Subject: Hot-swap tray for 3.5-inch drives

Hello,

We build storage servers and need a tray that carries one 3.5-inch SAS or SATA drive, so that a technician can change it from the front aisle while the server runs. We need 200,000 a year and aim at 4 euros each, without the drive.

The drive (SFF-8301, 101.6 mm wide, 26.1 high, up to 0.8 kg) is screwed in at the bench by its four side holes. It plugs straight into our backplane, which takes 60 N. At the rack we allow no tools: at most 25 N to press the tray home and 10 N to unlock it. The tray must push the drive at least 4 mm out of its socket. Plan for 500 swaps.

The bay is fixed. Its mouth is 106 mm wide and 26.5 high, and its front edge lies 170 mm ahead of the seated drive's connector face. The partitions are 4 mm thick. Seen from the front with the drive's base down, the right one has an opening to pull against: 13 mm high, centred 11.5 mm from the base, starting 5 mm behind the front edge. On the same wall, 163.5 mm back and 11 mm from the base, three sprung contacts, one above another at 2.5 mm pitch, stand 2 mm out and press with 0.3 N each. They bring 3.3 V, activity and fault; both signals must show at the front.

With the tray home, nothing may stand more than 8 mm ahead of the bay's edge. The empty tray may weigh 120 g. The drive gives off 10 W, and our fans draw air through the tray's front; allow a 15 K rise.

Round the mouth, gaps between earth contacts may not exceed 10 mm. The drive mustn't rattle sideways, and its static charge must drain to the chassis. Plastic parts over 0.5 g must meet UL 94 V-0.

Regards,
Server hardware purchasing

The designer's answer:

**What the bay and the hand ask for**

Three things size this tray: 2.2 mm a side between drive and bay, (106 − 101.6)/2; a 60 N connector against a 25 N hand; and a front that must pass air yet close the mouth electrically. Distances below run forward from the front of the tray's cross wall. The bay's edge is then at 19 mm.

**1. Spending 2.2 mm a side: an open steel U**

The frame is one piece of 1.2 mm DC01 steel: two rails and a cross wall. It measures 105.4 mm over the rails, leaving 0.3 mm a side to the bay and 0.7 mm to the drive. Sheet of 1.5 mm would make it 106.0 mm, with no play. Plastic rails of 1.2 mm would be about eighty times less stiff, and wouldn't earth anything. The open rear leaves the connector free.

Embossed lands, 0.55 mm high, meet the drive at its four screws. They leave room beside it for wiring and fixings up to 0.4 mm thick. The screw heads sink into the lands' hollows, inside the rails' outer faces.

**2. Turning 60 N into a thumb's push: a cam lever**

A plain handle would need the full 60 N. A lever hinged near the right wall has its tip 70.2 mm from the pin and its hook at most 10.2 mm from it. The hook bears on the bay's opening, so the tip needs 60 × 10.2/70.2 = 8.7 N.

The lever is PC. Between its last window and the hub two ribs, about 1.75 mm thick and 7.5 mm deep, carry 8.7 N × 60 mm. Without the face plate's help that is about 16 MPa, or 46 MPa if the hand presses with the full 25 N, against some 60 MPa for PC.

**3. Getting the drive out: a heel on the same lever**

As the lever opens, the hook swings inside the tray's width and a heel swings out in front of the partition. At 60° the heel's bearing face is 13.7 mm ahead of the cross wall. The bay's edge was at 19, so the tray has moved 5.3 mm. Three ribs in the bezel then stop the hook's back. A separate ejector would add a piece and a pivot for the same stroke.

**4. Keeping it shut: a sliding latch**

A snap on the lever's tip would open whenever the lever was pulled hard enough. A latch that slides across the front needs a separate movement. Its catch laps the lever's lip by 1.6 mm and the latch travels 2.5 mm, so it frees the lip with 0.9 mm to spare. A 20° ramp lets the lever push the latch aside on closing.

A coil spring returns the latch, at an estimated 3 to 5 N. A moulded plastic spring would be held bent for years and would relax. A torsion spring round the hinge pin swings the freed lever out to the hand.

**5. Closing the mouth electrically: folded fingers**

Conductive foam would be sheared at each of 500 swaps. Instead, a 0.1 mm stainless 301 shield carries 11 fingers above, 11 below and two at each side. The rows stand 27.6 mm apart over their crests, so the 26.5 mm mouth presses each by 0.55 mm. The gaps are 1.8 mm in the rows and 8.2 mm at the sides. The panel is clamped between bezel and frame, which earths it. Steel tabs between the fingers guard them against being crushed.

**6. Air through the same front**

Ten watts at 15 K need 10/(1.2 × 1005 × 15) = 0.55 l/s. The frame has 42 hexagons, 3.8 mm across flats, giving 525 mm² and about 1 m/s. Shield and bezel repeat the pattern at 4 mm, and the lever has three large windows.

**7. Stopping rattle and draining charge: side leaves**

Rubber pads would damp but not conduct. A 0.2 mm stainless leaf inside each rail is pushed outward by the drive, so that its knee passes through a window and presses on the bay's wall. One piece takes up the play and joins drive to chassis.

Cost settles the fastening. Each leaf sits on 16 pegs half-sheared from the rail and staked over, which saves 32 rivets a tray.

**8. Bringing light to the front**

The bay's contacts reach 2 mm in, past the rail's 1.2 mm and its 0.3 mm of play. An open-ended slot in the rail's tip lets them run straight onto gold pads, touching no earthed metal. A thin spring clip backs the pads.

One flexible circuit bent round the corner would be neat, but we expect it to cost more than two flat FR4 boards joined by a stock flat cable. We take the boards: 0.15 mm along the rail and 1 mm behind the cross wall, with two LEDs, which aren't drawn. Separate clear pipes, with a baffle between them, carry the two lights to holes in the lever.

**How each piece is made at 200,000 a year**

- Frame: progressive die, zinc plated. Webs between vents are one sheet thick, 1.2 mm.
- Shield, leaves, tip clip: stamped 301, with the shield and clip folded on a multi-slide. The shield's tightest fold radius is four thicknesses.
- Bezel and latch: moulded PC-ABS V0, with draft and cored backs. Slides form the bezel's pin holes and the latch's barbs.
- Lever: moulded PC V0, with slides for hook, hub and lip.
- Light pipes: clear PC from a polished mould.
- Hinge pin: 2 mm stainless wire, chamfered, knurled at one end. It is 0.02 mm tight in the bezel and free in the lever.
- Springs: coiled stainless wire, 0.5 mm for the lever and 0.4 mm for the latch.
- Boards: etched, with gold on the contacts. Label: die-cut polyester.
- Bought: flat cable, two 2.5 × 8 thread-forming screws, four 6-32 countersunk drive screws.

**Order of assembly**

1. Stake the leaves to the frame; stick on the label.
2. Solder cable and boards together lying flat, tape them in, and snap on the tip clip.
3. Push the light pipes into the bezel from behind.
4. Set lever and torsion spring between the bezel's ears; press in the pin.
5. Load the latch with its spring and snap it in.
6. Slide the shield on from behind, under the bezel's tabs.
7. Screw this front to the cross wall.
8. Pack the drive screws loose.

**Check against the brief**

- Bay and drive: met; 105.4 mm over the rails, 105.55 with the tip clip, in 106, and 101.9 mm between lands for the 101.6 mm drive. The drive's 26.1 mm height passes the 26.5 mm mouth, and its 0.8 kg puts 2 N on each screw.
- Closing, 25 N: about 13 N calculated, 8.7 for the connector and some 4 for the catch. Sliding friction of fingers and leaves is to be tested.
- Unlocking, 10 N: about 5 N estimated, to be tested.
- No tools at the rack: met; latch and lever work by hand.
- Ejection, 4 mm: met; 5.3 mm nominal, an estimated 4.8 with all play against us.
- 500 swaps: to be tested.
- 8 mm ahead of the bay: met, 5 mm at the latch.
- 120 g: met, about 100 g, of which the frame is some 74.
- Air: not shown. The flow fits the vents, but if the bay is no taller inside than its mouth, some 96 mm² is left round drive and rails, which means near 6 m/s. We must ask for the inner height and work out the pressure drop, which is then to be tested.
- Earth gaps, 10 mm: 8.2 mm at the widest with the tray central. With the tray against one wall, contact at the far side is to be tested.
- Rattle and static: provided for by the leaves; damping and resistance to be tested.
- Lamps: both provided; brightness is to be tested, and so is contact with the tray hard against the far wall, where 0.1 mm of the contacts' 0.4 mm squeeze is left. If tolerances use that up, the clip must bow the pads out into the slot.
- V-0: specified for bezel, lever and latch; the chosen grades' ratings must reach down to their thinnest walls, about 1 mm. The other plastic parts are under 0.5 g.
- 4 euros: not costed; pieces, tools and assembly must be priced before release. The one-piece frame, sheared pegs and flat boards serve it.

**Weak spots we accept**

- With the tray hard against one wall, the far side fingers keep under 0.1 mm of squeeze. This one stays open: their crests must stand further out, unless a tolerance sum shows that they still touch.
- The cable adds six solder joints.
- Three mouldings need slides, which makes their tools dearer.
- The shield's foil is delicate until the tray is in the bay; the guard tabs stand 1.1 mm below the free crests.
- Nothing is sealed against dust.

design.py (build123d, millimetres) builds the pieces and their assembly, and ends with product, the parts list, where each made piece names the folder of its shop programs. Its other words: bodies: what moves as one, the first standing still; joins: how the copies of a body hold; joints: a tree, each at 0 in the pose drawn; after: joints that move first; holds_by: the pair that keeps a setting, or hand, or load; flexible: thin and springy; stops: copies that meet at the end of a range; springs: their two ends; order: each copy with the way it comes from, and how far; show: about six seconds of the product at work; stands: false if it is held, hung or bolted down; mounted: what a wall, door or bench holds; set: formed after fitting; beside: lies by the product; part_of: the larger machine; yearly: how many are made in a year; spec: the ratings, loads, sizes and flows of such a product; tools: tool points with their payload.

FILE: design.py
from math import cos, radians, sin, sqrt, tan

from build123d import *

# The tray lies with the drive's base up. Pieces are drawn about its mid-height; y = 0 is the front of the cross wall.

HEIGHT, GAP, LENGTH = 25.4, 103, 150
DRIVE_W, DRIVE_H, DRIVE_PLAY = 101.6, 26.1, 0.3  # SFF-8301; the drive lies midway between the finger rows
MID = 13.8  # mid-height above the lower fingers' crests
DRAFT, FILLET = 1, 0.5

# Frame
SHEET, BEND_R, WALL_H = 1.2, 0.6, 21.8
INSIDE, OUTSIDE, TOP = GAP / 2, GAP / 2 + SHEET, HEIGHT / 2
CORNER = SHEET + BEND_R
SHOULDER_Y, STEP_Y, TAIL_Z = -3, -100, -7.2
KEY_Y, KEY_DEPTH = -131.5, 1.2  # step in the right rail's edge
NICK_D, NICKS = 1.6, {-1: (-52.5, -139), 1: (-56.5,)}  # small notches in the rails' upper edges
# SFF-8301 side holes: 6-32 UNC, 101.6 apart, 6.35 from the drive's base
DRIVE_HOLES = [(-21 - 101.6 * i, DRIVE_H / 2 - 6.35) for i in range(2)]
DRIVE_HOLE_D, SINK_D = 3.8, 5
LAND_D, LAND_H = 6.5, (GAP - DRIVE_W - DRIVE_PLAY) / 2  # embossed lands hold the drive off clip, flex, pegs and label
GUARD_W, GUARD_L = 1.8, 1.8  # tabs that guard the fingers
VENT_X, VENT_PITCH, VENT_COLUMNS, VENT_AF = 24.6, 5, 12, 4
FRAME_VENT_AF = VENT_PITCH - SHEET  # webs of one thickness
VENTS = [(VENT_X - c * VENT_PITCH * cos(radians(30)), (r - 1 - c % 2 / 2) * VENT_PITCH)
         for c in range(VENT_COLUMNS) for r in range(3 + c % 2)]
SCREW_X, SCREW_D, SCREW_L, SCREW_HEAD, SCREW_HOLE_D = 41.4, 2.5, 8, (6, 1), 2.9
SCREWS = [(-SCREW_X, 0), (SCREW_X, 0)]

# The bay's side wall; with the tray home its front edge lies at y = 19. The mouth is 26.5 high, and the rails run in tracks
BAY_X = OUTSIDE + 0.3

# Side leaves; windows are (y, z, length, height)
LEAF_T, LEAF_Z, LEAF_W, LEAF_SLIT = 0.2, 4.6, 7.4, 0.6
PAD_Y, PAD_L, PAD_H, LEAF_ROOT = -109, 30, 14.6, 18
LEAF = [(38.3, 34, 2), (10.6, -26, 1.5), (1.2, 0, 0)]  # straight, turn, inner radius
LEAF_WINDOW = (-72.75, LEAF_Z, 37.5, LEAF_W + 2 * LEAF_SLIT)
PEG_D, PEG_H, PEG_HOLE_D, PEG_HEAD_D = 1.2, 0.7, 1.4, 1.8
PEG_HEAD_H = (PEG_D**2 * PEG_H - PEG_HOLE_D**2 * LEAF_T) / PEG_HEAD_D**2  # what is left of a staked peg once it fills its hole
PEGS = [(2 + 3.7 * i, side * 6) for i in range(8) for side in (-1, 1)]
RAIL_PEGS = [(PAD_Y + y, LEAF_Z + z) for y, z in PEGS]

# EMI shield
FOIL, FOIL_R, SEAT_DEPTH, SEAT_Y = 0.1, 0.4, 1.35, 10.7
SEAT_Z = TOP - SEAT_DEPTH
FINGERS, FINGER_PITCH, SLIT_W = 11, 9.2, 1.8
ROW_W = FINGERS * FINGER_PITCH - SLIT_W
SLITS = [(i + 1 - FINGERS / 2) * FINGER_PITCH for i in range(FINGERS - 1)]
GUARDS = SLITS[::3]
KEEPERS = [i * FINGER_PITCH for i in (-5, -2, 2, 5)]  # bezel tabs that hold a finger row down
KEEPER_W, KEEPER_Y, KEEPER_T = 2.3, 8.1, 1.05
FINGER = [(SEAT_Z - FOIL_R, -90, FOIL_R), (9, 168.5, FOIL_R), (7.1, 31.5, 2), (5.3, 0, 0)]
FOLD_Y = FOIL + FOIL_R + FINGER[1][0]
LOWER_SLIT = (0.9, 6.2)
NOTCH_W, NOTCH_Y, GUARD_SLIT_W, GUARD_SLIT_Y = 3, 4.5, 2.8, 1.2
PANEL_W, PANEL_H = GAP, 21
# A side finger's crest is set back over the rail's slot: pressed flush, it lies flat on the rail with its tip in the slot
SIDE_FINGER = [(OUTSIDE - 0.6, -79, 0.6), (2.9, -41, 1), (1.2, 0, 0)]
SIDE_FINGER_W, SIDE_FINGER_Z = 4.4, 6.3
SIDE_SLOTS = [(-5.35, side * SIDE_FINGER_Z, 4.1, 5.4) for side in (-1, 1)]

# One concave face runs over lever and latch
FACE_R, FACE_X, FACE_Y = 145, 6, 15.7
CENTRE = Vector(FACE_X, FACE_Y + FACE_R)
PLATE_T, SEAM = 2.4, 0.3
RECESS_DEPTH, RECESS_H, RECESS_BEVEL = 1.1, 18.6, 1.4
RECESS_ENDS = ((-39.1, -38.3), (37.5, 35))  # x at the face, x at the floor
FLOOR_R, BACK_R = FACE_R + RECESS_DEPTH, FACE_R + PLATE_T

# Bezel
BEZEL_X, BEZEL_Y, BEZEL_WALL, EAR_Y, MOUTH_Y = 52.1, 16.4, 1.5, 13, 19
POCKET_X, POCKET_Z, CORE_Z = (-25.9, 50.4), 10, 9.6
WELL_X, DECK_Y = -41.5, 10.4  # the latch's well
BOSS_D, BOSS_Y, PILOT_D = 5.2, 7.6, 2
GROOVE_DEPTH, HOOK_GAP_Y = 0.55, 5
STOP_X, STOP_Y, STOP_Z = 37, 8.6, (-2.2, 2.2, 5.6)  # ribs that stop the open lever

# Lever
PIVOT, PIN_D, PIN_L, KNURL_L, OPEN = Vector(45.6, 14.1), 2, HEIGHT, 2.5, 60
EAR_HOLE_D, EAR_SINK_D, HUB_HOLE_D, PIN_CHAMFER = PIN_D - 0.02, PIN_D + 0.4, PIN_D + 0.2, 0.3
LEVER_X, PLAY = (-24.6, 50.8), 0.25
HEEL_LEAN = 25  # the heel is drawn out and undercut, to bear rearward on the bay's front edge and eject the tray by 5
WINDOW_X, WINDOW_W, WINDOW_Z, BAR_W = -22.3, 15.3, 7.8, 2.6
WINDOWS = [WINDOW_X + i * (WINDOW_W + BAR_W) for i in range(3)]
RIB_Y, BELLY_Y, RIB_T, HUB_R, HUB_LEAN = 8.4, 9.2, 1.2, 2.8, 8
HOOK_Z, HOOK_R, HOOK_Y = (-3.8, 6.7), 3.4, 17.3
# The tooth bears on the edge of an opening in the bay's wall; its shoulder is set back to stay inside that wall
TOOTH_X, TOOTH_Y, HOOK_END = (BAY_X - 0.2, 55.8), 13.8, (53.5, 8.8)
HOOK_BACK = [(PIVOT.X, PIVOT.Y - HUB_R + 0.3), (HOOK_END[0] - 1, HOOK_END[1])]
HOOK_CORE = (50.4, 13.3, 2.2, 4.4)  # x, y, width, length
HUB_CORE = (45.9, 17.3, 3.4, 1.8)
LIP_Y, LIP_H, LIP_LAND, EYE_Y, EYE_H = 10.25, 8, 0.5, 13.6, 6.4  # the lip, and an eye over it for the catch

# Latch
LATCH_X, LATCH_Y, TRAVEL = (-42.4, -25), BEZEL_Y + 0.15, 2.5
GRIP_X, GRIP_H, GRIP_PROUD = (-40.7, -39.3), 18, 0.5
TAG_X, TAG_H, TAG_DEPTH = (-36, -26), 14.2, 0.2  # pocket for the drive's tag
LEG_X, LEG_Z, LEG_Y, BARB = (-35, -28.5), (6.1, 7.8), 7, 0.6
KEEL_X, KEEL_Z, KEEL_Y, GUIDE_Y = (WELL_X + TRAVEL + 0.3, LATCH_X[1]), 3, DECK_Y + 0.1, 13  # it runs on the deck between two guides
CATCH_LAP, CATCH_H, CATCH_LAND, RAMP = 1.6, 5.6, 0.5, 20
CATCH_X, BARB_Y = LEVER_X[0] + CATCH_LAP, DECK_Y - BEZEL_WALL - 0.1
COIL_D, COIL_WIRE, COIL_L = 3.2, 0.4, 10.6
CHAMBER_X = (KEEL_X[0] + RIB_T, KEEL_X[1] - 1.6)  # in the keel; it holds the spring squeezed until the latch is fitted
COIL_X, COIL_Y = CHAMBER_X[1] - COIL_L, DECK_Y + COIL_D / 2 + 0.15
LUG_T, LUG_Y, LUG_LEAD = 1.5, 16.3, 2.5  # on the deck; it enters the chamber and takes the spring's end

# Lever spring
WIRE, WIND_R, WIND_TURNS, WIND_PITCH, WIND_Z = 0.5, 1.6, 6, 0.52, -7.45
WIRE_IN, WIRE_OUT, WIRE_LEG = 111, 173.7, 8  # headings: one leg bears on the bezel's side wall, one on the lever's plate
WIND = 360 * WIND_TURNS + WIRE_OUT - WIRE_IN
WIRE_START = Vector(-WIRE_LEG, -WIND_R).rotate(Axis.Z, WIRE_IN)
WIRE_END = Vector(WIRE_LEG, -WIND_R, WIND_PITCH * WIND / 360).rotate(Axis.Z, WIRE_OUT)

# Lamps
LAMP_X, LAMP_Z, LAMP_PITCH = 32.5, -6.4, 2.6
LAMPS = [LAMP_X - LAMP_PITCH / 2, LAMP_X + LAMP_PITCH / 2]
PIPE, PIPE_L, PIPE_HOLE = 1.2, 16.4, 1.8
PIPE_EAR, SLEEVE, SLEEVE_Y, HOOD_W, HOOD_Y = (1.1, 1.2), (7, 4), 7, 4.4, 14
LAMP_WINDOW, LIGHT_WINDOW = (8.6, 4.4), (1.4, 1.6)  # one in the frame, two in the shield
FLEX_T, BOARD_T, BOARD_H, BOND = 0.15, 1, 6.4, 0.1  # the bond is double-sided polyester tape
FLEX_X, BOARD_Y = INSIDE - BOND - FLEX_T, -SHEET - BOND - BOARD_T
FLEX_Y, FLEX_EDGE = -7.5, LAMP_Z + BOARD_H / 2
# A stock jumper, lap-soldered to flex and lamp board, takes the bend round the corner
JUMPER, JUMPER_W, JUMPER_T, SOLDER = [(9, 90, 1), (4.3, 0, 0)], 5, 0.12, 0.03
JOINT_PITCH, JOINT_PAD = 1.25, (3, 0.8)
JUMPER_START = Vector(FLEX_X - SOLDER, BOARD_Y - SOLDER - JUMPER_T - JUMPER[0][2] - JUMPER[0][0])
BOARD_X = (-5.3, JUMPER_START.X - JUMPER_T - JUMPER[0][2] - LAMP_X)  # about the lamps
# The bay's contacts run in along a slot in the right rail's tip, and touch nothing but the flex
TIP_Z, SLOT_Y, SLOT_H = (TOP - KEY_DEPTH + TAIL_Z) / 2, -140, 8
FLEX_TAIL = [TIP_Z + side * (SLOT_H / 2 + 1.5) for side in (-1, 1)]
CONTACT_Y, CONTACT_PITCH, CONTACT_PAD = -144.5, 2.5, (5, 1.8)
# The flex narrows to pass beside the leaf's pad, not over it
FLEX = [(FLEX_Y, FLEX_EDGE), (-110, FLEX_EDGE, 1), (-112, 1, 1), (-125, 2.6, 5), (SLOT_Y + 1, FLEX_TAIL[1], 5),
        (-LENGTH, FLEX_TAIL[1], 1), (-LENGTH, FLEX_TAIL[0], 1), (SLOT_Y + 1, FLEX_TAIL[0], 5), (-120, TAIL_Z + 0.4, 5),
        (STEP_Y - 0.5, TAIL_Z + 0.4, 1), (STEP_Y + 2, 1 - TOP, 1), (FLEX_Y, FLEX_EDGE - BOARD_H)]

# Tip clip
CLIP_T, CLIP_H, CLIP_LIP_W, CLIP_SETBACK = 0.15, 18, 1.4, 1.5
CLIP_R = (SHEET + BOND + FLEX_T) / 2
CLIP = [(10, 180, CLIP_R), (7.6, 90, 4 * CLIP_T), (0.15, 0, 0)]
CLIP_NOTCHES = [(CLIP[1][0] + 0.9 - LENGTH, z, 2, 4) for z in (TAIL_Z, TOP - KEY_DEPTH)]

LABEL, LABEL_T = (-37.5, -5.2, 27, 12.5), 0.1
DRIVE_SCREW_D, DRIVE_SCREW_L, DRIVE_SCREW_HEAD = 3.5, 4.76, 5.4  # 6-32 UNC x 3/16, supplied loose; 3.36 goes into the drive


def arc_y(x, radius):
    """Where an arc about the face's centre crosses x."""
    return CENTRE.Y - sqrt(radius**2 - (x - CENTRE.X) ** 2)


def way(angle):
    return Vector(cos(radians(angle)), sin(radians(angle)))


def front(y):
    """A sketch plane at y, with x across and z up."""
    return Plane.XZ.offset(-y)


def outline(corners):
    """A polygon; a third number rounds its corner."""
    with BuildSketch() as sketch:
        Polygon(*[c[:2] for c in corners], align=None)
        for x, y, *radius in corners:
            if radius:
                fillet(sketch.vertices().sort_by_distance((x, y))[0], radius[0])
    return sketch.sketch


def folded(start, heading, legs, thickness):
    """The section of a bent strip, along its middle line."""
    with BuildSketch() as sketch:
        with BuildLine():
            for length, turn, radius in legs:
                start = PolarLine(start, length, heading) @ 1
                if turn:
                    start = JernArc(start, way(heading), radius + thickness / 2, turn) @ 1
                    heading += turn
        trace(line_width=thickness)
    return sketch.sketch


def block(x, z, y, radius=0):
    """A drafted block: the ranges x and z hold at y[0], and it narrows toward y[1]; radius rounds its sides and far end."""
    with BuildPart() as part:
        with BuildSketch(front(y[0])), Locations((sum(x) / 2, sum(z) / 2)):
            Rectangle(abs(x[1] - x[0]), abs(z[1] - z[0]))
        extrude(amount=y[0] - y[1], taper=DRAFT)
        if radius:
            fillet([e for e in part.edges() if abs(e.center().Y - y[0]) > 0.01], radius)
    return part.part


def drum(radius):
    """All that lies in front of an arc about the face's centre."""
    with BuildPart() as part, Locations(CENTRE):
        Cylinder(radius, 4 * HEIGHT)
    return part.part


def recess():
    """The bevelled recess that runs along lever and latch."""
    with BuildPart() as part:
        with BuildSketch(Plane.YZ.offset(FACE_X)):
            half = [(FACE_Y - RECESS_DEPTH, RECESS_H / 2 - RECESS_BEVEL), (FACE_Y + RECESS_DEPTH, RECESS_H / 2 + RECESS_BEVEL)]
            Polygon(*half, *[(y, -z) for y, z in half[::-1]], align=None)
        revolve(axis=Axis(CENTRE, (0, 0, 1)))
        for (rim, floor), keep in zip(RECESS_ENDS, (Keep.BOTTOM, Keep.TOP)):
            foot = Vector(floor, arc_y(floor, FLOOR_R))
            slope = Vector(rim, arc_y(rim, FACE_R)) - foot
            split(bisect_by=Plane(foot, z_dir=slope.rotate(Axis.Z, 90)), keep=keep)
    return part.solids().sort_by(Axis.Y)[0]


def rail_outline(side):
    tip_z = TOP - KEY_DEPTH * (side > 0)
    key = [(KEY_Y, TOP, 0.6), (KEY_Y - KEY_DEPTH, tip_z, 0.6)] if side > 0 else []
    high, low = TIP_Z + SLOT_H / 2, TIP_Z - SLOT_H / 2
    slot = [(-LENGTH, high, 1), (SLOT_Y, high, 0.6), (SLOT_Y, low, 0.6), (-LENGTH, low, 1)] if side > 0 else []
    return [(-CORNER, WALL_H / 2), (SHOULDER_Y, WALL_H / 2, 0.6), (SHOULDER_Y, TOP, 0.6), *key,
            (-LENGTH, tip_z, 2), *slot, (-LENGTH, TAIL_Z, 2), (STEP_Y - 2, TAIL_Z, 1), (STEP_Y, -TOP, 1),
            (SHOULDER_Y, -TOP, 0.6), (SHOULDER_Y, -WALL_H / 2, 0.6), (-CORNER, -WALL_H / 2)]


def rail_windows(side):
    return [LEAF_WINDOW, *SIDE_SLOTS] + CLIP_NOTCHES * (side > 0)


def make_frame(staked=True):
    with BuildPart() as frame:
        with BuildSketch():
            add(folded((0, -SHEET / 2), 0, [(INSIDE - BEND_R, -90, BEND_R)], SHEET))
            mirror(about=Plane.YZ)
        extrude(amount=WALL_H / 2, both=True)
        with BuildSketch(*[Plane.YZ.offset(x) for x in GUARDS]):
            add(folded((-SHEET / 2, 0), 90, [(WALL_H / 2, 90, BEND_R), (GUARD_L, 0, 0)], SHEET))
            mirror(about=Plane.XZ)
        extrude(amount=GUARD_W / 2, both=True)
        with BuildSketch(front(0)):
            with Locations(VENTS):
                RegularPolygon(FRAME_VENT_AF / 2, 6, major_radius=False)
            with Locations(SCREWS):
                Circle(SCREW_HOLE_D / 2)
            with Locations((LAMP_X, LAMP_Z)):
                RectangleRounded(*LAMP_WINDOW, 0.6)
        extrude(amount=SHEET, mode=Mode.SUBTRACT)
        for side in (-1, 1):
            inner, outer = Plane.YZ.offset(side * INSIDE), Plane.YZ.offset(side * OUTSIDE)
            with BuildSketch(inner):
                add(outline(rail_outline(side)))
                for y, z, length, height in rail_windows(side):
                    with Locations((y, z)):
                        RectangleRounded(length, height, 0.6, mode=Mode.SUBTRACT)
                with Locations([(y, TOP) for y in NICKS[side]]):
                    Circle(NICK_D / 2, mode=Mode.SUBTRACT)
            extrude(amount=side * SHEET)
            for plane, mode in ((inner, Mode.ADD), (outer, Mode.SUBTRACT)):
                with BuildSketch(plane), Locations(DRIVE_HOLES):
                    Circle(LAND_D / 2 + LAND_H)
                extrude(amount=-side * LAND_H, taper=45, mode=mode)
            with Locations([Plane((side * (OUTSIDE - LAND_H), y, z), z_dir=(side, 0, 0)) for y, z in DRIVE_HOLES]):
                CounterSinkHole(DRIVE_HOLE_D / 2, SINK_D / 2, SHEET, 90)
            # Half-sheared pegs, staked over the leaf: a pit outside, a peg inside
            with BuildSketch(outer), Locations(RAIL_PEGS):
                Circle(PEG_D / 2)
            extrude(amount=-side * PEG_H, mode=Mode.SUBTRACT)
            for diameter, start, height in [(PEG_HOLE_D, 0, LEAF_T), (PEG_HEAD_D, LEAF_T, PEG_HEAD_H)] if staked else [(PEG_D, 0, PEG_H)]:
                with BuildSketch(inner.offset(-side * start)), Locations(RAIL_PEGS):
                    Circle(diameter / 2)
                extrude(amount=-side * height)
    return frame.part


def make_leaf():
    """Its pad lies on z = 0 and starts at x = 0; the tip stands free until a drive presses it back."""
    with BuildPart() as leaf:
        with BuildSketch(Plane.XZ):
            add(folded((0, LEAF_T / 2), 0, LEAF, LEAF_T))
        extrude(amount=LEAF_W / 2, both=True)
        with BuildSketch():
            with Locations((PAD_L / 2, 0)):
                RectangleRounded(PAD_L, PAD_H, 0.6)
            with Locations([(LEAF_ROOT + PAD_L / 2, side * (LEAF_W + LEAF_SLIT) / 2) for side in (-1, 1)]):
                SlotOverall(PAD_L, LEAF_SLIT, mode=Mode.SUBTRACT)
        extrude(amount=LEAF_T)
        with Locations(PEGS):
            Hole(PEG_HOLE_D / 2)
    return leaf.part


def make_shield():
    with BuildPart() as shield:
        with BuildSketch(Plane.YZ):
            add(folded((FOIL / 2, 0), 90, FINGER, FOIL))
        extrude(amount=ROW_W / 2, both=True)
        # Slits and notches in the upper run, then in the run that lies on the bezel
        with BuildSketch(Plane.XY.offset(SEAT_Z + FOIL + 0.01)):
            with Locations([(x, 0) for x in SLITS]):
                Rectangle(SLIT_W, 2 * SEAT_Y)
            with Locations([(x, GUARD_SLIT_Y) for x in GUARDS]):
                RectangleRounded(GUARD_SLIT_W, SEAT_Y, 0.6, align=(Align.CENTER, Align.MAX))
            with Locations([(x, NOTCH_Y) for x in KEEPERS]):
                RectangleRounded(NOTCH_W, SEAT_Y, 0.6, align=(Align.CENTER, Align.MIN))
        extrude(amount=3, mode=Mode.SUBTRACT)
        with BuildSketch(Plane.XY.offset(SEAT_Z - 1)):
            with Locations([(x, sum(LOWER_SLIT) / 2) for x in SLITS]):
                RectangleRounded(SLIT_W, LOWER_SLIT[1] - LOWER_SLIT[0], 0.3)
            for places, width in ((SLITS, SLIT_W), (KEEPERS, NOTCH_W)):
                with Locations([(x, FOLD_Y) for x in places]):
                    Rectangle(width, 1, align=(Align.CENTER, Align.MIN))
        extrude(amount=1.5, mode=Mode.SUBTRACT)
        with BuildSketch(Plane.XY.offset(SIDE_FINGER_Z)):
            add(folded((0, FOIL / 2), 0, SIDE_FINGER, FOIL))
            mirror(about=Plane.YZ)
        extrude(amount=SIDE_FINGER_W / 2, both=True)
        mirror(about=Plane.XY)
        with BuildSketch(front(FOIL)):
            RectangleRounded(PANEL_W, PANEL_H, 0.5)
        extrude(amount=FOIL)
        with BuildSketch(front(FOIL)):
            with Locations(VENTS):
                RegularPolygon(VENT_AF / 2, 6, major_radius=False)
            with Locations(SCREWS):
                Circle(SCREW_HOLE_D / 2)
            with Locations([(x, LAMP_Z) for x in LAMPS]):
                RectangleRounded(*LIGHT_WINDOW, 0.3)
        extrude(amount=FOIL, mode=Mode.SUBTRACT)
    return shield.part


def bezel_pocket():
    """The room for lever, hook and latch, open to the front."""
    with BuildPart() as pocket:
        add(block(POCKET_X, (-POCKET_Z, POCKET_Z), (MOUTH_Y, FOIL + BEZEL_WALL), FILLET))
        add(block((WELL_X, 0), (-POCKET_Z, POCKET_Z), (MOUTH_Y, DECK_Y), FILLET))
        add(block((PIVOT.X, BEZEL_X + 2), (HOOK_Z[0] - 0.55, HOOK_Z[1] + 0.55), (MOUTH_Y, HOOK_GAP_Y)))
    return pocket.part


def bezel_hollow():
    """The closed end, cored from behind"""
    with BuildPart() as hollow:
        for x, y in ((WELL_X, BEZEL_Y), (POCKET_X[0] + 0.4, DECK_Y)):
            add(block((BEZEL_WALL - BEZEL_X, x - BEZEL_WALL), (-CORE_Z, CORE_Z), (FOIL, y - BEZEL_WALL), FILLET))
    return hollow.part


def keeper_grooves(side):
    """Room under the tabs for the mould's steel"""
    z = (side * (SEAT_Z - GROOVE_DEPTH - 0.1), side * (TOP - KEEPER_T + 0.15))
    return [block((x - NOTCH_W / 2, x + NOTCH_W / 2), z, (FOIL, SEAT_Y)) for x in KEEPERS]


def pipe_slots():
    """Each light pipe goes into a bore of its own from behind; its ear is shut in by the shield"""
    half = PIPE / 2 + 0.18
    with BuildPart() as slots:
        for x, side in zip(LAMPS, (-1, 1)):
            for reach, y in ((half, SLEEVE_Y), (half + PIPE_EAR[0], FOIL + PIPE_EAR[1])):
                add(block((x - side * half, x + side * reach), (LAMP_Z - half, LAMP_Z + half), (FOIL, y)))
    return slots.solids()


def pilot_holes():
    with BuildPart() as holes:
        with BuildSketch(front(FOIL)), Locations(SCREWS):
            Circle(PILOT_D / 2)
        extrude(amount=FOIL - BOSS_Y)
    return holes.solids()

def stop_ribs():
    """The hook's back lands on them when the lever is open"""
    root, end = (PIVOT + (Vector(point) - PIVOT).rotate(Axis.Z, -OPEN) for point in HOOK_BACK)
    with BuildPart() as ribs:
        for z in STOP_Z:
            add(block((STOP_X, POCKET_X[1]), (z - BEZEL_WALL / 2, z + BEZEL_WALL / 2), (BEZEL_WALL, STOP_Y)))
        split(bisect_by=Plane(root, z_dir=(end - root).rotate(Axis.Z, -90)))
    return ribs.solids()


def spring_lug():
    """Its ramp picks up the spring's end as the latch is snapped in"""
    with BuildPart() as lug:
        add(block((WELL_X - 0.5, COIL_X), (-LUG_T / 2, LUG_T / 2), (DECK_Y, LUG_Y)))
        chamfer(lug.edges().group_by(Axis.Y)[-1].sort_by(Axis.X)[-1], LUG_LEAD)
    return lug.part


def make_bezel():
    edge_r, lean = BACK_R + SEAM, sin(radians(DRAFT))
    ear_r = (CENTRE - PIVOT).length - edge_r
    ear_start = PIVOT + (CENTRE - PIVOT).normalized() * ear_r
    ear_end = PIVOT + (ear_r, 0)
    flat_end = (CENTRE.X - sqrt(edge_r**2 - (CENTRE.Y - BEZEL_Y) ** 2), BEZEL_Y)
    with BuildPart() as bezel:
        with BuildSketch() as plan:
            with BuildLine():
                Polyline(flat_end, (BEZEL_Y * lean - BEZEL_X, BEZEL_Y), (-BEZEL_X, FOIL), (BEZEL_X, FOIL),
                         (BEZEL_X - EAR_Y * lean, EAR_Y), (ear_end.X, EAR_Y), ear_end)
                RadiusArc(ear_start, ear_end, ear_r)
                RadiusArc(ear_start, flat_end, edge_r)
            make_face()
            fillet([v for v in plan.vertices() if abs(v.X) > INSIDE and v.Y > 1], 0.4)
        extrude(amount=TOP, both=True)
        add(bezel_hollow(), mode=Mode.SUBTRACT)
        with BuildSketch(front(BEZEL_Y - 1)), Locations(SCREWS[0]):
            Circle(BOSS_D / 2 + 0.2)
        extrude(amount=BEZEL_Y - 1 - FOIL, taper=DRAFT / 2)
        add(bezel_pocket(), mode=Mode.SUBTRACT)
        with BuildSketch(front(FOIL)), Locations(SCREWS[1]):
            Circle(BOSS_D / 2)
        extrude(amount=FOIL - BOSS_Y, taper=DRAFT)
        add(stop_ribs())
        # A bevel on the side wall clears the open lever's hub
        with Locations(Location(PIVOT, -OPEN - HUB_LEAN)):
            Box(2 * (HUB_R + PLAY), 2 * (BEZEL_X - PIVOT.X), 2 * POCKET_Z - 0.4, align=(Align.CENTER, Align.MIN, Align.CENTER), mode=Mode.SUBTRACT)
        with Locations([Plane((PIVOT.X, PIVOT.Y, side * TOP), z_dir=(0, 0, side)) for side in (-1, 1)]):
            CounterSinkHole(EAR_HOLE_D / 2, EAR_SINK_D / 2, TOP, 90)
        # Seats of the finger rows, with tabs over grooves
        with BuildSketch(Plane.YZ):
            add(outline([(0, SEAT_Z - 1), (FOIL, SEAT_Z - 1), (FOIL, SEAT_Z, FOIL_R), (SEAT_Y, SEAT_Z), (SEAT_Y, TOP), (0, TOP)]))
            mirror(about=Plane.XZ)
        extrude(amount=ROW_W / 2 + 0.3, both=True, mode=Mode.SUBTRACT)
        with BuildSketch(*[Plane.YZ.offset(x) for x in KEEPERS]):
            Polygon((KEEPER_Y, SEAT_Z), (SEAT_Y, SEAT_Z), (SEAT_Y, TOP), (KEEPER_Y + FILLET, TOP), (KEEPER_Y, TOP - FILLET), align=None)
            mirror(about=Plane.XZ)
        extrude(amount=KEEPER_W / 2, both=True)
        for side in (-1, 1):
            add(keeper_grooves(side), mode=Mode.SUBTRACT)
            # Slot for a leg of the latch, and a guide beside its keel
            add(block((LEG_X[0] - TRAVEL, LEG_X[1]), (side * (LEG_Z[0] - 1), side * (LEG_Z[1] + 0.15)), (LATCH_Y, LEG_Y)), mode=Mode.SUBTRACT)
            add(block((WELL_X - 1, POCKET_X[0]), (side * KEEL_Z, side * (KEEL_Z + RIB_T)), (DECK_Y - 0.5, GUIDE_Y)))
        add(spring_lug())
        # Sleeve of the light pipes, then a baffle between them and a hood over them
        with BuildSketch(front(FOIL)), Locations((LAMP_X, LAMP_Z)):
            RectangleRounded(*SLEEVE, 0.5)
        extrude(amount=FOIL - SLEEVE_Y, taper=DRAFT)
        for width, low in ((RIB_T, -PIPE / 2), (HOOD_W, PIPE / 2 + 0.1)):
            add(block((LAMP_X - width / 2, LAMP_X + width / 2), (LAMP_Z + low, LAMP_Z + PIPE / 2 + RIB_T), (SLEEVE_Y, HOOD_Y)))
        add([*pipe_slots(), *pilot_holes()], mode=Mode.SUBTRACT)
        with BuildSketch(front(FOIL)), Locations(VENTS):
            RegularPolygon(VENT_AF / 2, 6, major_radius=False)
        extrude(amount=-BEZEL_WALL - FILLET, mode=Mode.SUBTRACT)
    return bezel.part


def make_lever():
    tip, heel = LEVER_X
    flank = PIVOT + way(-HUB_LEAN) * HUB_R
    with BuildPart() as hook:
        with BuildSketch():
            add(outline([*HOOK_BACK, HOOK_END, (TOOTH_X[1], TOOTH_Y, 0.25), (TOOTH_X[0], TOOTH_Y), (TOOTH_X[0], HOOK_Y, HOOK_R), (PIVOT.X, HOOK_Y)]))
        extrude(amount=TOP, both=True)
        add(block((PIVOT.X - 1, TOOTH_X[1] + 1), HOOK_Z, (MOUTH_Y, 0)), mode=Mode.INTERSECT)
    with BuildPart() as lever:
        # Ribs and hub behind the plate
        with BuildSketch():
            with BuildLine():
                foot = PIVOT - (0, HUB_R)
                Polyline(flank, flank + way(90 - HUB_LEAN) * 7, (tip, MOUTH_Y + 2), (tip, RIB_Y), (WINDOW_X, RIB_Y),
                         (WINDOWS[1], BELLY_Y), (WINDOWS[-1] + WINDOW_W, BELLY_Y), foot)
                RadiusArc(flank, foot, HUB_R)
            make_face()
        extrude(amount=TOP, both=True)
        add(block((WINDOW_X - RIB_T, heel + 1), (PLAY - POCKET_Z, POCKET_Z - PLAY), (MOUTH_Y + 1, 0)), mode=Mode.INTERSECT)
        add(drum(BACK_R - 0.5), mode=Mode.SUBTRACT)
        add(hook.part)
        rear = (RIB_Y - 2, MOUTH_Y + 2)
        add(block((WINDOWS[-1] + WINDOW_W + RIB_T - 0.2, PIVOT.X - HUB_R), (-WINDOW_Z - 0.2, WINDOW_Z), rear, FILLET), mode=Mode.SUBTRACT)
        add(block((PIVOT.X - 2 * HUB_R, TOOTH_X[1] + 1), (-WINDOW_Z - 0.2, HOOK_Z[0] + 0.2), rear), mode=Mode.SUBTRACT)
        with BuildSketch():
            lead = (LIP_Y - LIP_LAND - RIB_Y) * tan(radians(RAMP))
            Polygon((tip, LIP_Y - LIP_LAND), (tip + lead, RIB_Y), (WINDOW_X - 0.5, RIB_Y), (WINDOW_X - 0.5, LIP_Y), (tip, LIP_Y), align=None)
        extrude(amount=LIP_H / 2, both=True)
        with Locations((WINDOW_X, (LIP_Y + EYE_Y) / 2)):
            Box(4 * RIB_T, EYE_Y - LIP_Y, EYE_H, mode=Mode.SUBTRACT)
        # Face plate
        with BuildSketch() as plan:
            with Locations(CENTRE):
                Circle(BACK_R)
                Circle(FACE_R, mode=Mode.SUBTRACT)
            corner, undercut = Vector(heel, arc_y(heel, FACE_R)), way(90 - HEEL_LEAN) * TOP
            Polygon((tip, 0), corner - undercut, corner + undercut, (tip, 2 * MOUTH_Y), align=None, mode=Mode.INTERSECT)
            fillet(plan.vertices().sort_by_distance(CENTRE)[:2], 0.3)
        extrude(amount=TOP, both=True)
        add(recess(), mode=Mode.SUBTRACT)
        for x in WINDOWS:
            add(block((x, x + WINDOW_W), (-WINDOW_Z, WINDOW_Z), rear, FILLET), mode=Mode.SUBTRACT)
        # Lamp windows, flared behind to swing clear of the pipes
        for x in LAMPS:
            with BuildSketch(front(arc_y(x, FLOOR_R) + 0.3)), Locations((x, LAMP_Z)):
                Rectangle(PIPE_HOLE, PIPE_HOLE)
            extrude(amount=PLATE_T, taper=-5, mode=Mode.SUBTRACT)
        with Locations(PIVOT):
            Cylinder(HUB_HOLE_D / 2, HEIGHT, mode=Mode.SUBTRACT)
        add(lever_cores(1) + lever_cores(-1), mode=Mode.SUBTRACT)
    return lever.part


def lever_cores(side):
    """Pockets that lighten hook and hub, from above or below."""
    web = sum(HOOK_Z) / 2 + side * 0.8
    cores = []
    for (x, y, *size), floor in [(HOOK_CORE, web)] + [(HUB_CORE, HOOK_Z[0] + 1.6)] * (side > 0):
        with BuildPart() as core:
            with BuildSketch(Plane.XY.offset(side * POCKET_Z)), Locations((x, y)):
                RectangleRounded(*size, 0.8)
            extrude(amount=floor - side * POCKET_Z, taper=0.6)
        cores.append(core.part)
    return cores


def make_latch():
    left, right = LATCH_X
    with BuildPart() as grip:
        add(block(GRIP_X, (-GRIP_H / 2, GRIP_H / 2), (arc_y(GRIP_X[1], FLOOR_R), MOUTH_Y + 7)))
        add(drum(FACE_R - GRIP_PROUD), mode=Mode.SUBTRACT)
    with BuildPart() as tag:
        with Locations((sum(TAG_X) / 2, MOUTH_Y)):
            Box(TAG_X[1] - TAG_X[0], 10, TAG_H)
        add(drum(FLOOR_R + TAG_DEPTH), mode=Mode.INTERSECT)
    with BuildPart() as hollow:
        with BuildSketch(front(LATCH_Y)):
            with Locations((left + BEZEL_WALL, 0)):
                Rectangle(LEG_X[1] - 1 - left - BEZEL_WALL, HEIGHT - 2 * BEZEL_WALL, align=(Align.MIN, Align.CENTER))
            with Locations((KEEL_X[0], 0)):
                Rectangle(right - left, 2 * KEEL_Z, align=(Align.MIN, Align.CENTER), mode=Mode.SUBTRACT)
            root = (LEG_Z[0], LEG_Z[1] + BARB + 0.3)
            with Locations([(LEG_X[0], side * sum(root) / 2) for side in (-1, 1)]):
                Rectangle(right - left, root[1] - root[0], align=(Align.MIN, Align.CENTER), mode=Mode.SUBTRACT)
        extrude(amount=LATCH_Y - MOUTH_Y - 3, taper=DRAFT)
        # The spring's chamber, and a slot along its roof and through its end for the lug
        add(block(CHAMBER_X, (-COIL_D / 2 - 0.2, COIL_D / 2 + 0.2), (KEEL_Y, COIL_Y + COIL_D / 2 - 0.1)))
        for x, y in ((CHAMBER_X, MOUTH_Y + 3), ((KEEL_X[0] - 1, COIL_X), LUG_Y + 0.4)):
            add(block(x, (-LUG_T / 2 - 0.25, LUG_T / 2 + 0.25), (KEEL_Y, y)))
        add(drum(FLOOR_R + BEZEL_WALL), mode=Mode.SUBTRACT)
    with BuildPart() as latch:
        add(block(LATCH_X, (-TOP, TOP), (LATCH_Y, MOUTH_Y + 7)))
        add(drum(FACE_R), mode=Mode.SUBTRACT)
        fillet([e for e in latch.edges() if e.center().Y > LATCH_Y + 0.1], 0.3)
        add(block(KEEL_X, (-KEEL_Z, KEEL_Z), (LATCH_Y, KEEL_Y)))
        add([recess(), tag.part, hollow.part], mode=Mode.SUBTRACT)
        add(grip.part)
        # The catch on the keel's end, and two barbed legs
        with BuildSketch():
            nose = Vector(CATCH_X, KEEL_Y + CATCH_LAND)
            top = Vector(nose.X - (LATCH_Y - nose.Y) * tan(radians(RAMP)), LATCH_Y)
            Polygon((right - 1, KEEL_Y), (CATCH_X, KEEL_Y), nose, top, (right - 1, LATCH_Y), align=None)
        extrude(amount=CATCH_H / 2, both=True)
        for side in (-1, 1):
            add(block(LEG_X, [side * z for z in LEG_Z], (LATCH_Y, LEG_Y)))
            with BuildSketch(Plane.YZ.offset(sum(LEG_X) / 2)):
                barb = [(LEG_Y, -0.5), (BARB_Y - 0.4, BARB), (BARB_Y, BARB), (BARB_Y, -0.5)]
                Polygon(*[(y, side * (LEG_Z[1] + z)) for y, z in barb], align=None)
            extrude(amount=(LEG_X[1] - LEG_X[0]) / 2 - 0.3, both=True)
    return latch.part


def make_pin():
    """A knurl rolled on its upper end bites into the ear; it is drawn plain"""
    with BuildPart() as pin:
        Cylinder(PIN_D / 2, PIN_L)
        chamfer(pin.edges().filter_by(GeomType.CIRCLE), PIN_CHAMFER)
    return pin.part


def make_lever_spring():
    """Its close-wound coils are drawn as a ring"""
    with BuildPart() as spring:
        with Locations((0, 0, WIRE_END.Z / 2)):
            Cylinder(WIND_R + WIRE / 2 + 0.01, WIRE_END.Z + WIRE + 0.02)
            Cylinder(WIND_R - WIRE / 2 - 0.01, WIRE_END.Z + WIRE + 0.02, mode=Mode.SUBTRACT)
        with BuildSketch(Plane(WIRE_START, z_dir=way(WIRE_IN)), Plane(WIRE_END, z_dir=-way(WIRE_OUT))):
            Circle(WIRE / 2)
        extrude(amount=WIRE_LEG)
    return spring.part


def make_latch_spring():
    """Its coils are drawn as a tube"""
    with BuildPart() as spring:
        with BuildSketch():
            Circle(COIL_D / 2)
            Circle(COIL_D / 2 - COIL_WIRE, mode=Mode.SUBTRACT)
        extrude(amount=COIL_L)
    return spring.part


def make_light_pipe():
    """Its end is the lens in the lever's window; an ear at its root keeps it in the bezel."""
    with BuildPart() as pipe:
        with BuildSketch():
            Rectangle(PIPE, PIPE_L, align=(Align.CENTER, Align.MIN))
            with Locations((PIPE / 2, 0)):
                Rectangle(*PIPE_EAR, align=Align.MIN)
        extrude(amount=PIPE / 2, both=True)
    return pipe.part


def make_lamp_board():
    with BuildPart() as board:
        with BuildSketch():
            with Locations((sum(BOARD_X) / 2, 0)):
                RectangleRounded(BOARD_X[1] - BOARD_X[0], BOARD_H, 0.5)
            with Locations((SCREW_X - LAMP_X, LAMP_Z)):
                Circle(SCREW_HEAD[0] / 2 + 0.7, mode=Mode.SUBTRACT)
        extrude(amount=BOARD_T)
    return board.part


def make_flex():
    with BuildPart() as flex:
        with BuildSketch():
            add(outline(FLEX))
        extrude(amount=FLEX_T)
    return flex.part


def make_jumper():
    """Its cores are bare at both ends, on the outer side; its insulated back faces the drive."""
    with BuildPart() as jumper:
        with BuildSketch():
            add(folded((-JUMPER_T / 2, 0), 90, JUMPER, JUMPER_T))
        extrude(amount=JUMPER_W / 2, both=True)
    return jumper.part


def make_tip_clip():
    """It backs the flex's contacts. Two straps pass round the rail's tip beside the slot, and their lips snap into notches"""
    with BuildPart() as clip:
        with BuildSketch():
            add(folded((-CLIP_R - CLIP_T / 2, CLIP[0][0]), -90, CLIP, CLIP_T))
        extrude(amount=CLIP_H / 2, both=True)
        with BuildSketch():
            with Locations((0, CLIP_SETBACK)):
                Rectangle(4, 4, align=(Align.CENTER, Align.MAX))
            with Locations((-CLIP_R / 2, 0)):
                Rectangle(2, CLIP[0][0], align=Align.MIN)
        extrude(amount=SLOT_H / 2, both=True, mode=Mode.SUBTRACT)
        with Locations((-CLIP_R / 2, CLIP[1][0] - 0.5)):
            Box(2, 3, CLIP_H - 2 * CLIP_LIP_W, align=(Align.MIN, Align.MIN, Align.CENTER), mode=Mode.SUBTRACT)
    return clip.part


def make_label():
    with BuildPart() as label:
        with BuildSketch():
            RectangleRounded(*LABEL[2:], 1)
        extrude(amount=LABEL_T)
    return label.part


def make_bezel_screw():
    with BuildPart() as screw:
        Cylinder(SCREW_HEAD[0] / 2, SCREW_HEAD[1], align=(Align.CENTER, Align.CENTER, Align.MIN))
        fillet(screw.edges().sort_by(Axis.Z)[-1], 0.5)
        Cylinder(SCREW_D / 2, SCREW_L, align=(Align.CENTER, Align.CENTER, Align.MAX))
        with BuildSketch(Plane.XY.offset(SCREW_HEAD[1])):
            RegularPolygon(0.9, 6)
        extrude(amount=-1.2, mode=Mode.SUBTRACT)
    return screw.part


def make_drive_screw():
    with BuildPart() as screw:
        with BuildSketch(Plane.XZ):
            r, head = DRIVE_SCREW_D / 2, DRIVE_SCREW_HEAD / 2
            Polygon((0, 0), (head, 0), (r, r - head), (r, 0.4 - DRIVE_SCREW_L), (r - 0.4, -DRIVE_SCREW_L), (0, -DRIVE_SCREW_L), align=None)
        revolve(axis=Axis.Z)
        with BuildSketch():
            Rectangle(3, 0.7)
            Rectangle(0.7, 3)
        extrude(amount=-1.2, mode=Mode.SUBTRACT)
    return screw.part


def at(x, y, z=0):
    """A point of the tray, in the product's frame."""
    return [x, y, MID + z]


if __name__ == "__main__":
    tray = Pos(0, 0, MID)
    leaf, pipe, bezel_screw, drive_screw = make_leaf(), make_light_pipe(), make_bezel_screw(), make_drive_screw()
    assembly = Compound(children=[
        tray * make_frame(),  # Frame-1
        *[Plane(at(s * INSIDE, PAD_Y, LEAF_Z), (0, 1, 0), (-s, 0, 0)).location * leaf for s in (-1, 1)],  # Side leaf
        tray * make_shield(),  # EMI shield-1
        tray * make_bezel(),  # Bezel-1
        tray * make_lever(),  # Lever-1
        tray * make_latch(),  # Latch-1
        Pos(*at(PIVOT.X, PIVOT.Y)) * make_pin(),  # Hinge pin-1
        Pos(*at(PIVOT.X, PIVOT.Y, WIND_Z)) * make_lever_spring(),  # Lever spring-1
        Location(at(COIL_X, COIL_Y), (0, 90, 0)) * make_latch_spring(),  # Latch spring-1
        *[Location(at(x, FOIL, LAMP_Z), (0, turn, 0)) * pipe for x, turn in zip(LAMPS, (180, 0))],  # Light pipe
        Location(at(LAMP_X, BOARD_Y, LAMP_Z), (-90, 0, 0)) * make_lamp_board(),  # Lamp board-1
        Plane(at(FLEX_X, 0), (0, 1, 0), (1, 0, 0)).location * make_flex(),  # Flex circuit-1
        Pos(*at(JUMPER_START.X, JUMPER_START.Y, LAMP_Z)) * make_jumper(),  # Jumper-1
        Pos(*at(OUTSIDE - CLIP_R, -LENGTH, TIP_Z)) * make_tip_clip(),  # Tip clip-1
        Plane(at(-INSIDE, *LABEL[:2]), (0, 1, 0), (1, 0, 0)).location * make_label(),  # Label-1
        *[Location(at(x, -SHEET, z), (90, 0, 0)) * bezel_screw for x, z in SCREWS],  # Bezel screw
        *[Location((-OUTSIDE - 10, -144 + 8 * i, 0), (180, 0, 0)) * drive_screw for i in range(4)],  # Drive screw
    ])

product = {
    "name": "3.5-inch hot-swap drive tray",
    "yearly": 200000,
    "part_of": "server",

    "pieces": {
        "Frame": {"folder": "frame", "material": "steel DC01", "finish": "zinc steel", "set": True},
        "Side leaf": {"folder": "side_leaf", "material": "stainless spring steel 301", "finish": "stainless steel", "flexible": True},
        "EMI shield": {"folder": "emi_shield", "material": "stainless spring steel 301", "finish": "stainless steel", "flexible": True},
        "Bezel": {"folder": "bezel", "material": "PC-ABS V0", "finish": "black plastic"},
        "Lever": {"folder": "lever", "material": "PC V0", "finish": "black plastic"},
        "Latch": {"folder": "latch", "material": "PC-ABS V0", "finish": "black plastic"},
        "Hinge pin": {"folder": "hinge_pin", "material": "stainless steel 304", "finish": "stainless steel"},
        "Lever spring": {"folder": "lever_spring", "material": "stainless spring steel 301", "finish": "stainless steel", "flexible": True},
        "Latch spring": {"folder": "latch_spring", "material": "stainless spring steel 301", "finish": "stainless steel"},
        "Light pipe": {"folder": "light_pipe", "material": "PC", "finish": "clear"},
        "Lamp board": {"folder": "lamp_board", "material": "FR4", "finish": "#b8741a plastic"},
        "Flex circuit": {"folder": "flex_circuit", "material": "FR4", "finish": "#b8741a plastic"},
        "Tip clip": {"folder": "tip_clip", "material": "stainless spring steel 301", "finish": "stainless steel", "flexible": True},
        "Label": {"folder": "label", "material": "PET", "finish": "light grey plastic"},
        "Jumper": {"bought": "flat flexible cable, 3 cores at 1.25 pitch, 15 long, solder ends", "material": "PET", "finish": "#b8741a plastic", "flexible": True},
        "Bezel screw": {"bought": "thread-forming screw 2.5 x 8, wafer head", "material": "steel", "finish": "zinc steel",
                        "threads": [{"male": True, "d": SCREW_D, "pitch": -1, "from": [0, 0, 0], "to": [0, 0, -SCREW_L]}]},
        "Drive screw": {"bought": "countersunk drive screw 6-32 UNC x 3/16, 90 degree head of 5.4, nylon patch", "material": "steel", "finish": "zinc steel",
                        "threads": [{"male": True, "d": DRIVE_SCREW_D, "pitch": 25.4 / 32, "from": [0, 0, -1], "to": [0, 0, -DRIVE_SCREW_L]}]},
    },
    "bodies": {"tray": ["Frame-1"], "lever": ["Lever-1"], "latch": ["Latch-1"]},
    "joins": [["Frame-1", "Side leaf-1", "stake"], ["Frame-1", "Side leaf-2", "stake"],
              ["Hinge pin-1", "Bezel-1", "press"], ["Lamp board-1", "Frame-1", "glue"], ["Flex circuit-1", "Frame-1", "glue"],
              ["Jumper-1", "Flex circuit-1", "solder"], ["Jumper-1", "Lamp board-1", "solder"],
              ["Tip clip-1", "Frame-1", "snap"], ["Label-1", "Frame-1", "glue"],
              ["Latch-1", "Bezel-1", "snap"]],  # the barbs keep the latch captive but let it slide
    "joints": [
        {"name": "latch", "type": "slide", "on": "tray", "moves": "latch", "at": at(sum(LEG_X) / 2, BEZEL_Y), "axis": [-1, 0, 0], "range": [0, TRAVEL]},
        {"name": "lever", "type": "hinge", "on": "tray", "moves": "lever", "at": at(PIVOT.X, PIVOT.Y), "axis": [0, 0, -1], "range": [0, OPEN],
         "after": {"latch": TRAVEL}, "holds_by": ["Latch-1", "Lever-1"]},
    ],
    # Pressed past shut, the lever's plate meets the bezel's rim; the catch holds it against its spring
    "stops": [{"joint": "latch", "at": 0, "between": ["Latch-1", "Bezel-1"]},
              {"joint": "latch", "at": TRAVEL, "between": ["Latch-1", "Bezel-1"]},
              {"joint": "lever", "at": OPEN, "between": ["Lever-1", "Bezel-1"]}],
    "springs": [{"copy": "Latch spring-1", "from": ["tray", at(COIL_X, COIL_Y)], "to": ["latch", at(CHAMBER_X[1], COIL_Y)]},
                {"copy": "Lever spring-1", "from": ["tray", list(PIVOT + WIRE_START + (0, 0, MID + WIND_Z))],
                 "to": ["lever", list(PIVOT + WIRE_END + (0, 0, MID + WIND_Z))]}],
    "order": [
        {"put": ["Frame-1"]},
        {"put": ["Side leaf-1"], "from": [1, 0, 0], "travel": 20},
        {"put": ["Side leaf-2"], "from": [-1, 0, 0], "travel": 20},
        {"put": ["Label-1"], "from": [1, 0, 0], "travel": 20},
        {"group": "lamps", "steps": [{"put": ["Flex circuit-1"]}, {"put": ["Jumper-1"], "from": [-1, 0, 0], "travel": 10},
                                     {"put": ["Lamp board-1"], "from": [0, 1, 0], "travel": 10}]},
        {"put": ["@lamps"], "from": [-1, -3, 0], "travel": 20},
        {"put": ["Tip clip-1"], "from": [0, -1, 0], "travel": 20},
        {"group": "front", "steps": [
            {"put": ["Bezel-1"]},
            {"put": ["Light pipe-1", "Light pipe-2"], "from": [0, -1, 0], "travel": 25},
            {"group": "handle", "steps": [{"put": ["Lever-1"]}, {"put": ["Lever spring-1"], "from": [0, -1, 0], "travel": 20}]},
            {"put": ["@handle"], "from": [0, 1, 0], "travel": 25},
            {"put": ["Hinge pin-1"], "from": [0, 0, 1], "travel": 30},
            {"group": "slider", "steps": [{"put": ["Latch-1"]}, {"put": ["Latch spring-1"], "from": [0, -1, 0], "travel": 15}]},
            {"put": ["@slider"], "path": [[-CATCH_LAP - 0.2, 0, 0], [0, 20, 0]]},
            {"put": ["EMI shield-1"], "from": [0, -1, 0], "travel": 20}]},
        {"put": ["@front"], "from": [0, 1, 0], "travel": 20},
        {"put": ["Bezel screw-1", "Bezel screw-2"], "from": [0, -1, 0], "travel": 15},
        {"put": [f"Drive screw-{i}" for i in range(1, 5)], "from": [0, 0, 1], "travel": 10},
    ],
    "show": [{"light": True, "seconds": 0.8}, {"move": {"latch": TRAVEL}, "seconds": 0.7}, {"move": {"lever": OPEN}, "seconds": 1.2},
             {"move": {"latch": 0}, "seconds": 0.5}, {"move": {"lever": 7}, "seconds": 1.4}, {"move": {"latch": TRAVEL}, "seconds": 0.3},
             {"move": {"lever": 0}, "seconds": 0.3}, {"move": {"latch": 0}, "seconds": 0.3}, {"light": True, "seconds": 0.8}],
    "stands": False,
    "mounted": ["Frame-1"],
    "beside": [f"Drive screw-{i}" for i in range(1, 5)],
    "spec": {"size": [175, None, 2 * MID], "grams": 100, "volts": 3.3, "watts": 0.05,
             "loads": [{"on": "Lever-1", "newtons": 60, "way": [0, -1, 0], "at": at(sum(TOOTH_X) / 2, TOOTH_Y, sum(HOOK_Z) / 2)},
                       {"joint": "lever", "newtons": 25}],
             "mates": [["Frame-1", "drive 3.5 bay"]],
             "swap": {"pull": [0, 1, 0], "grip": "Lever-1", "release": "latch", "tools": False},
             "air": {"in": [0, 1, 0], "watts": 10, "rise": 15}},
}
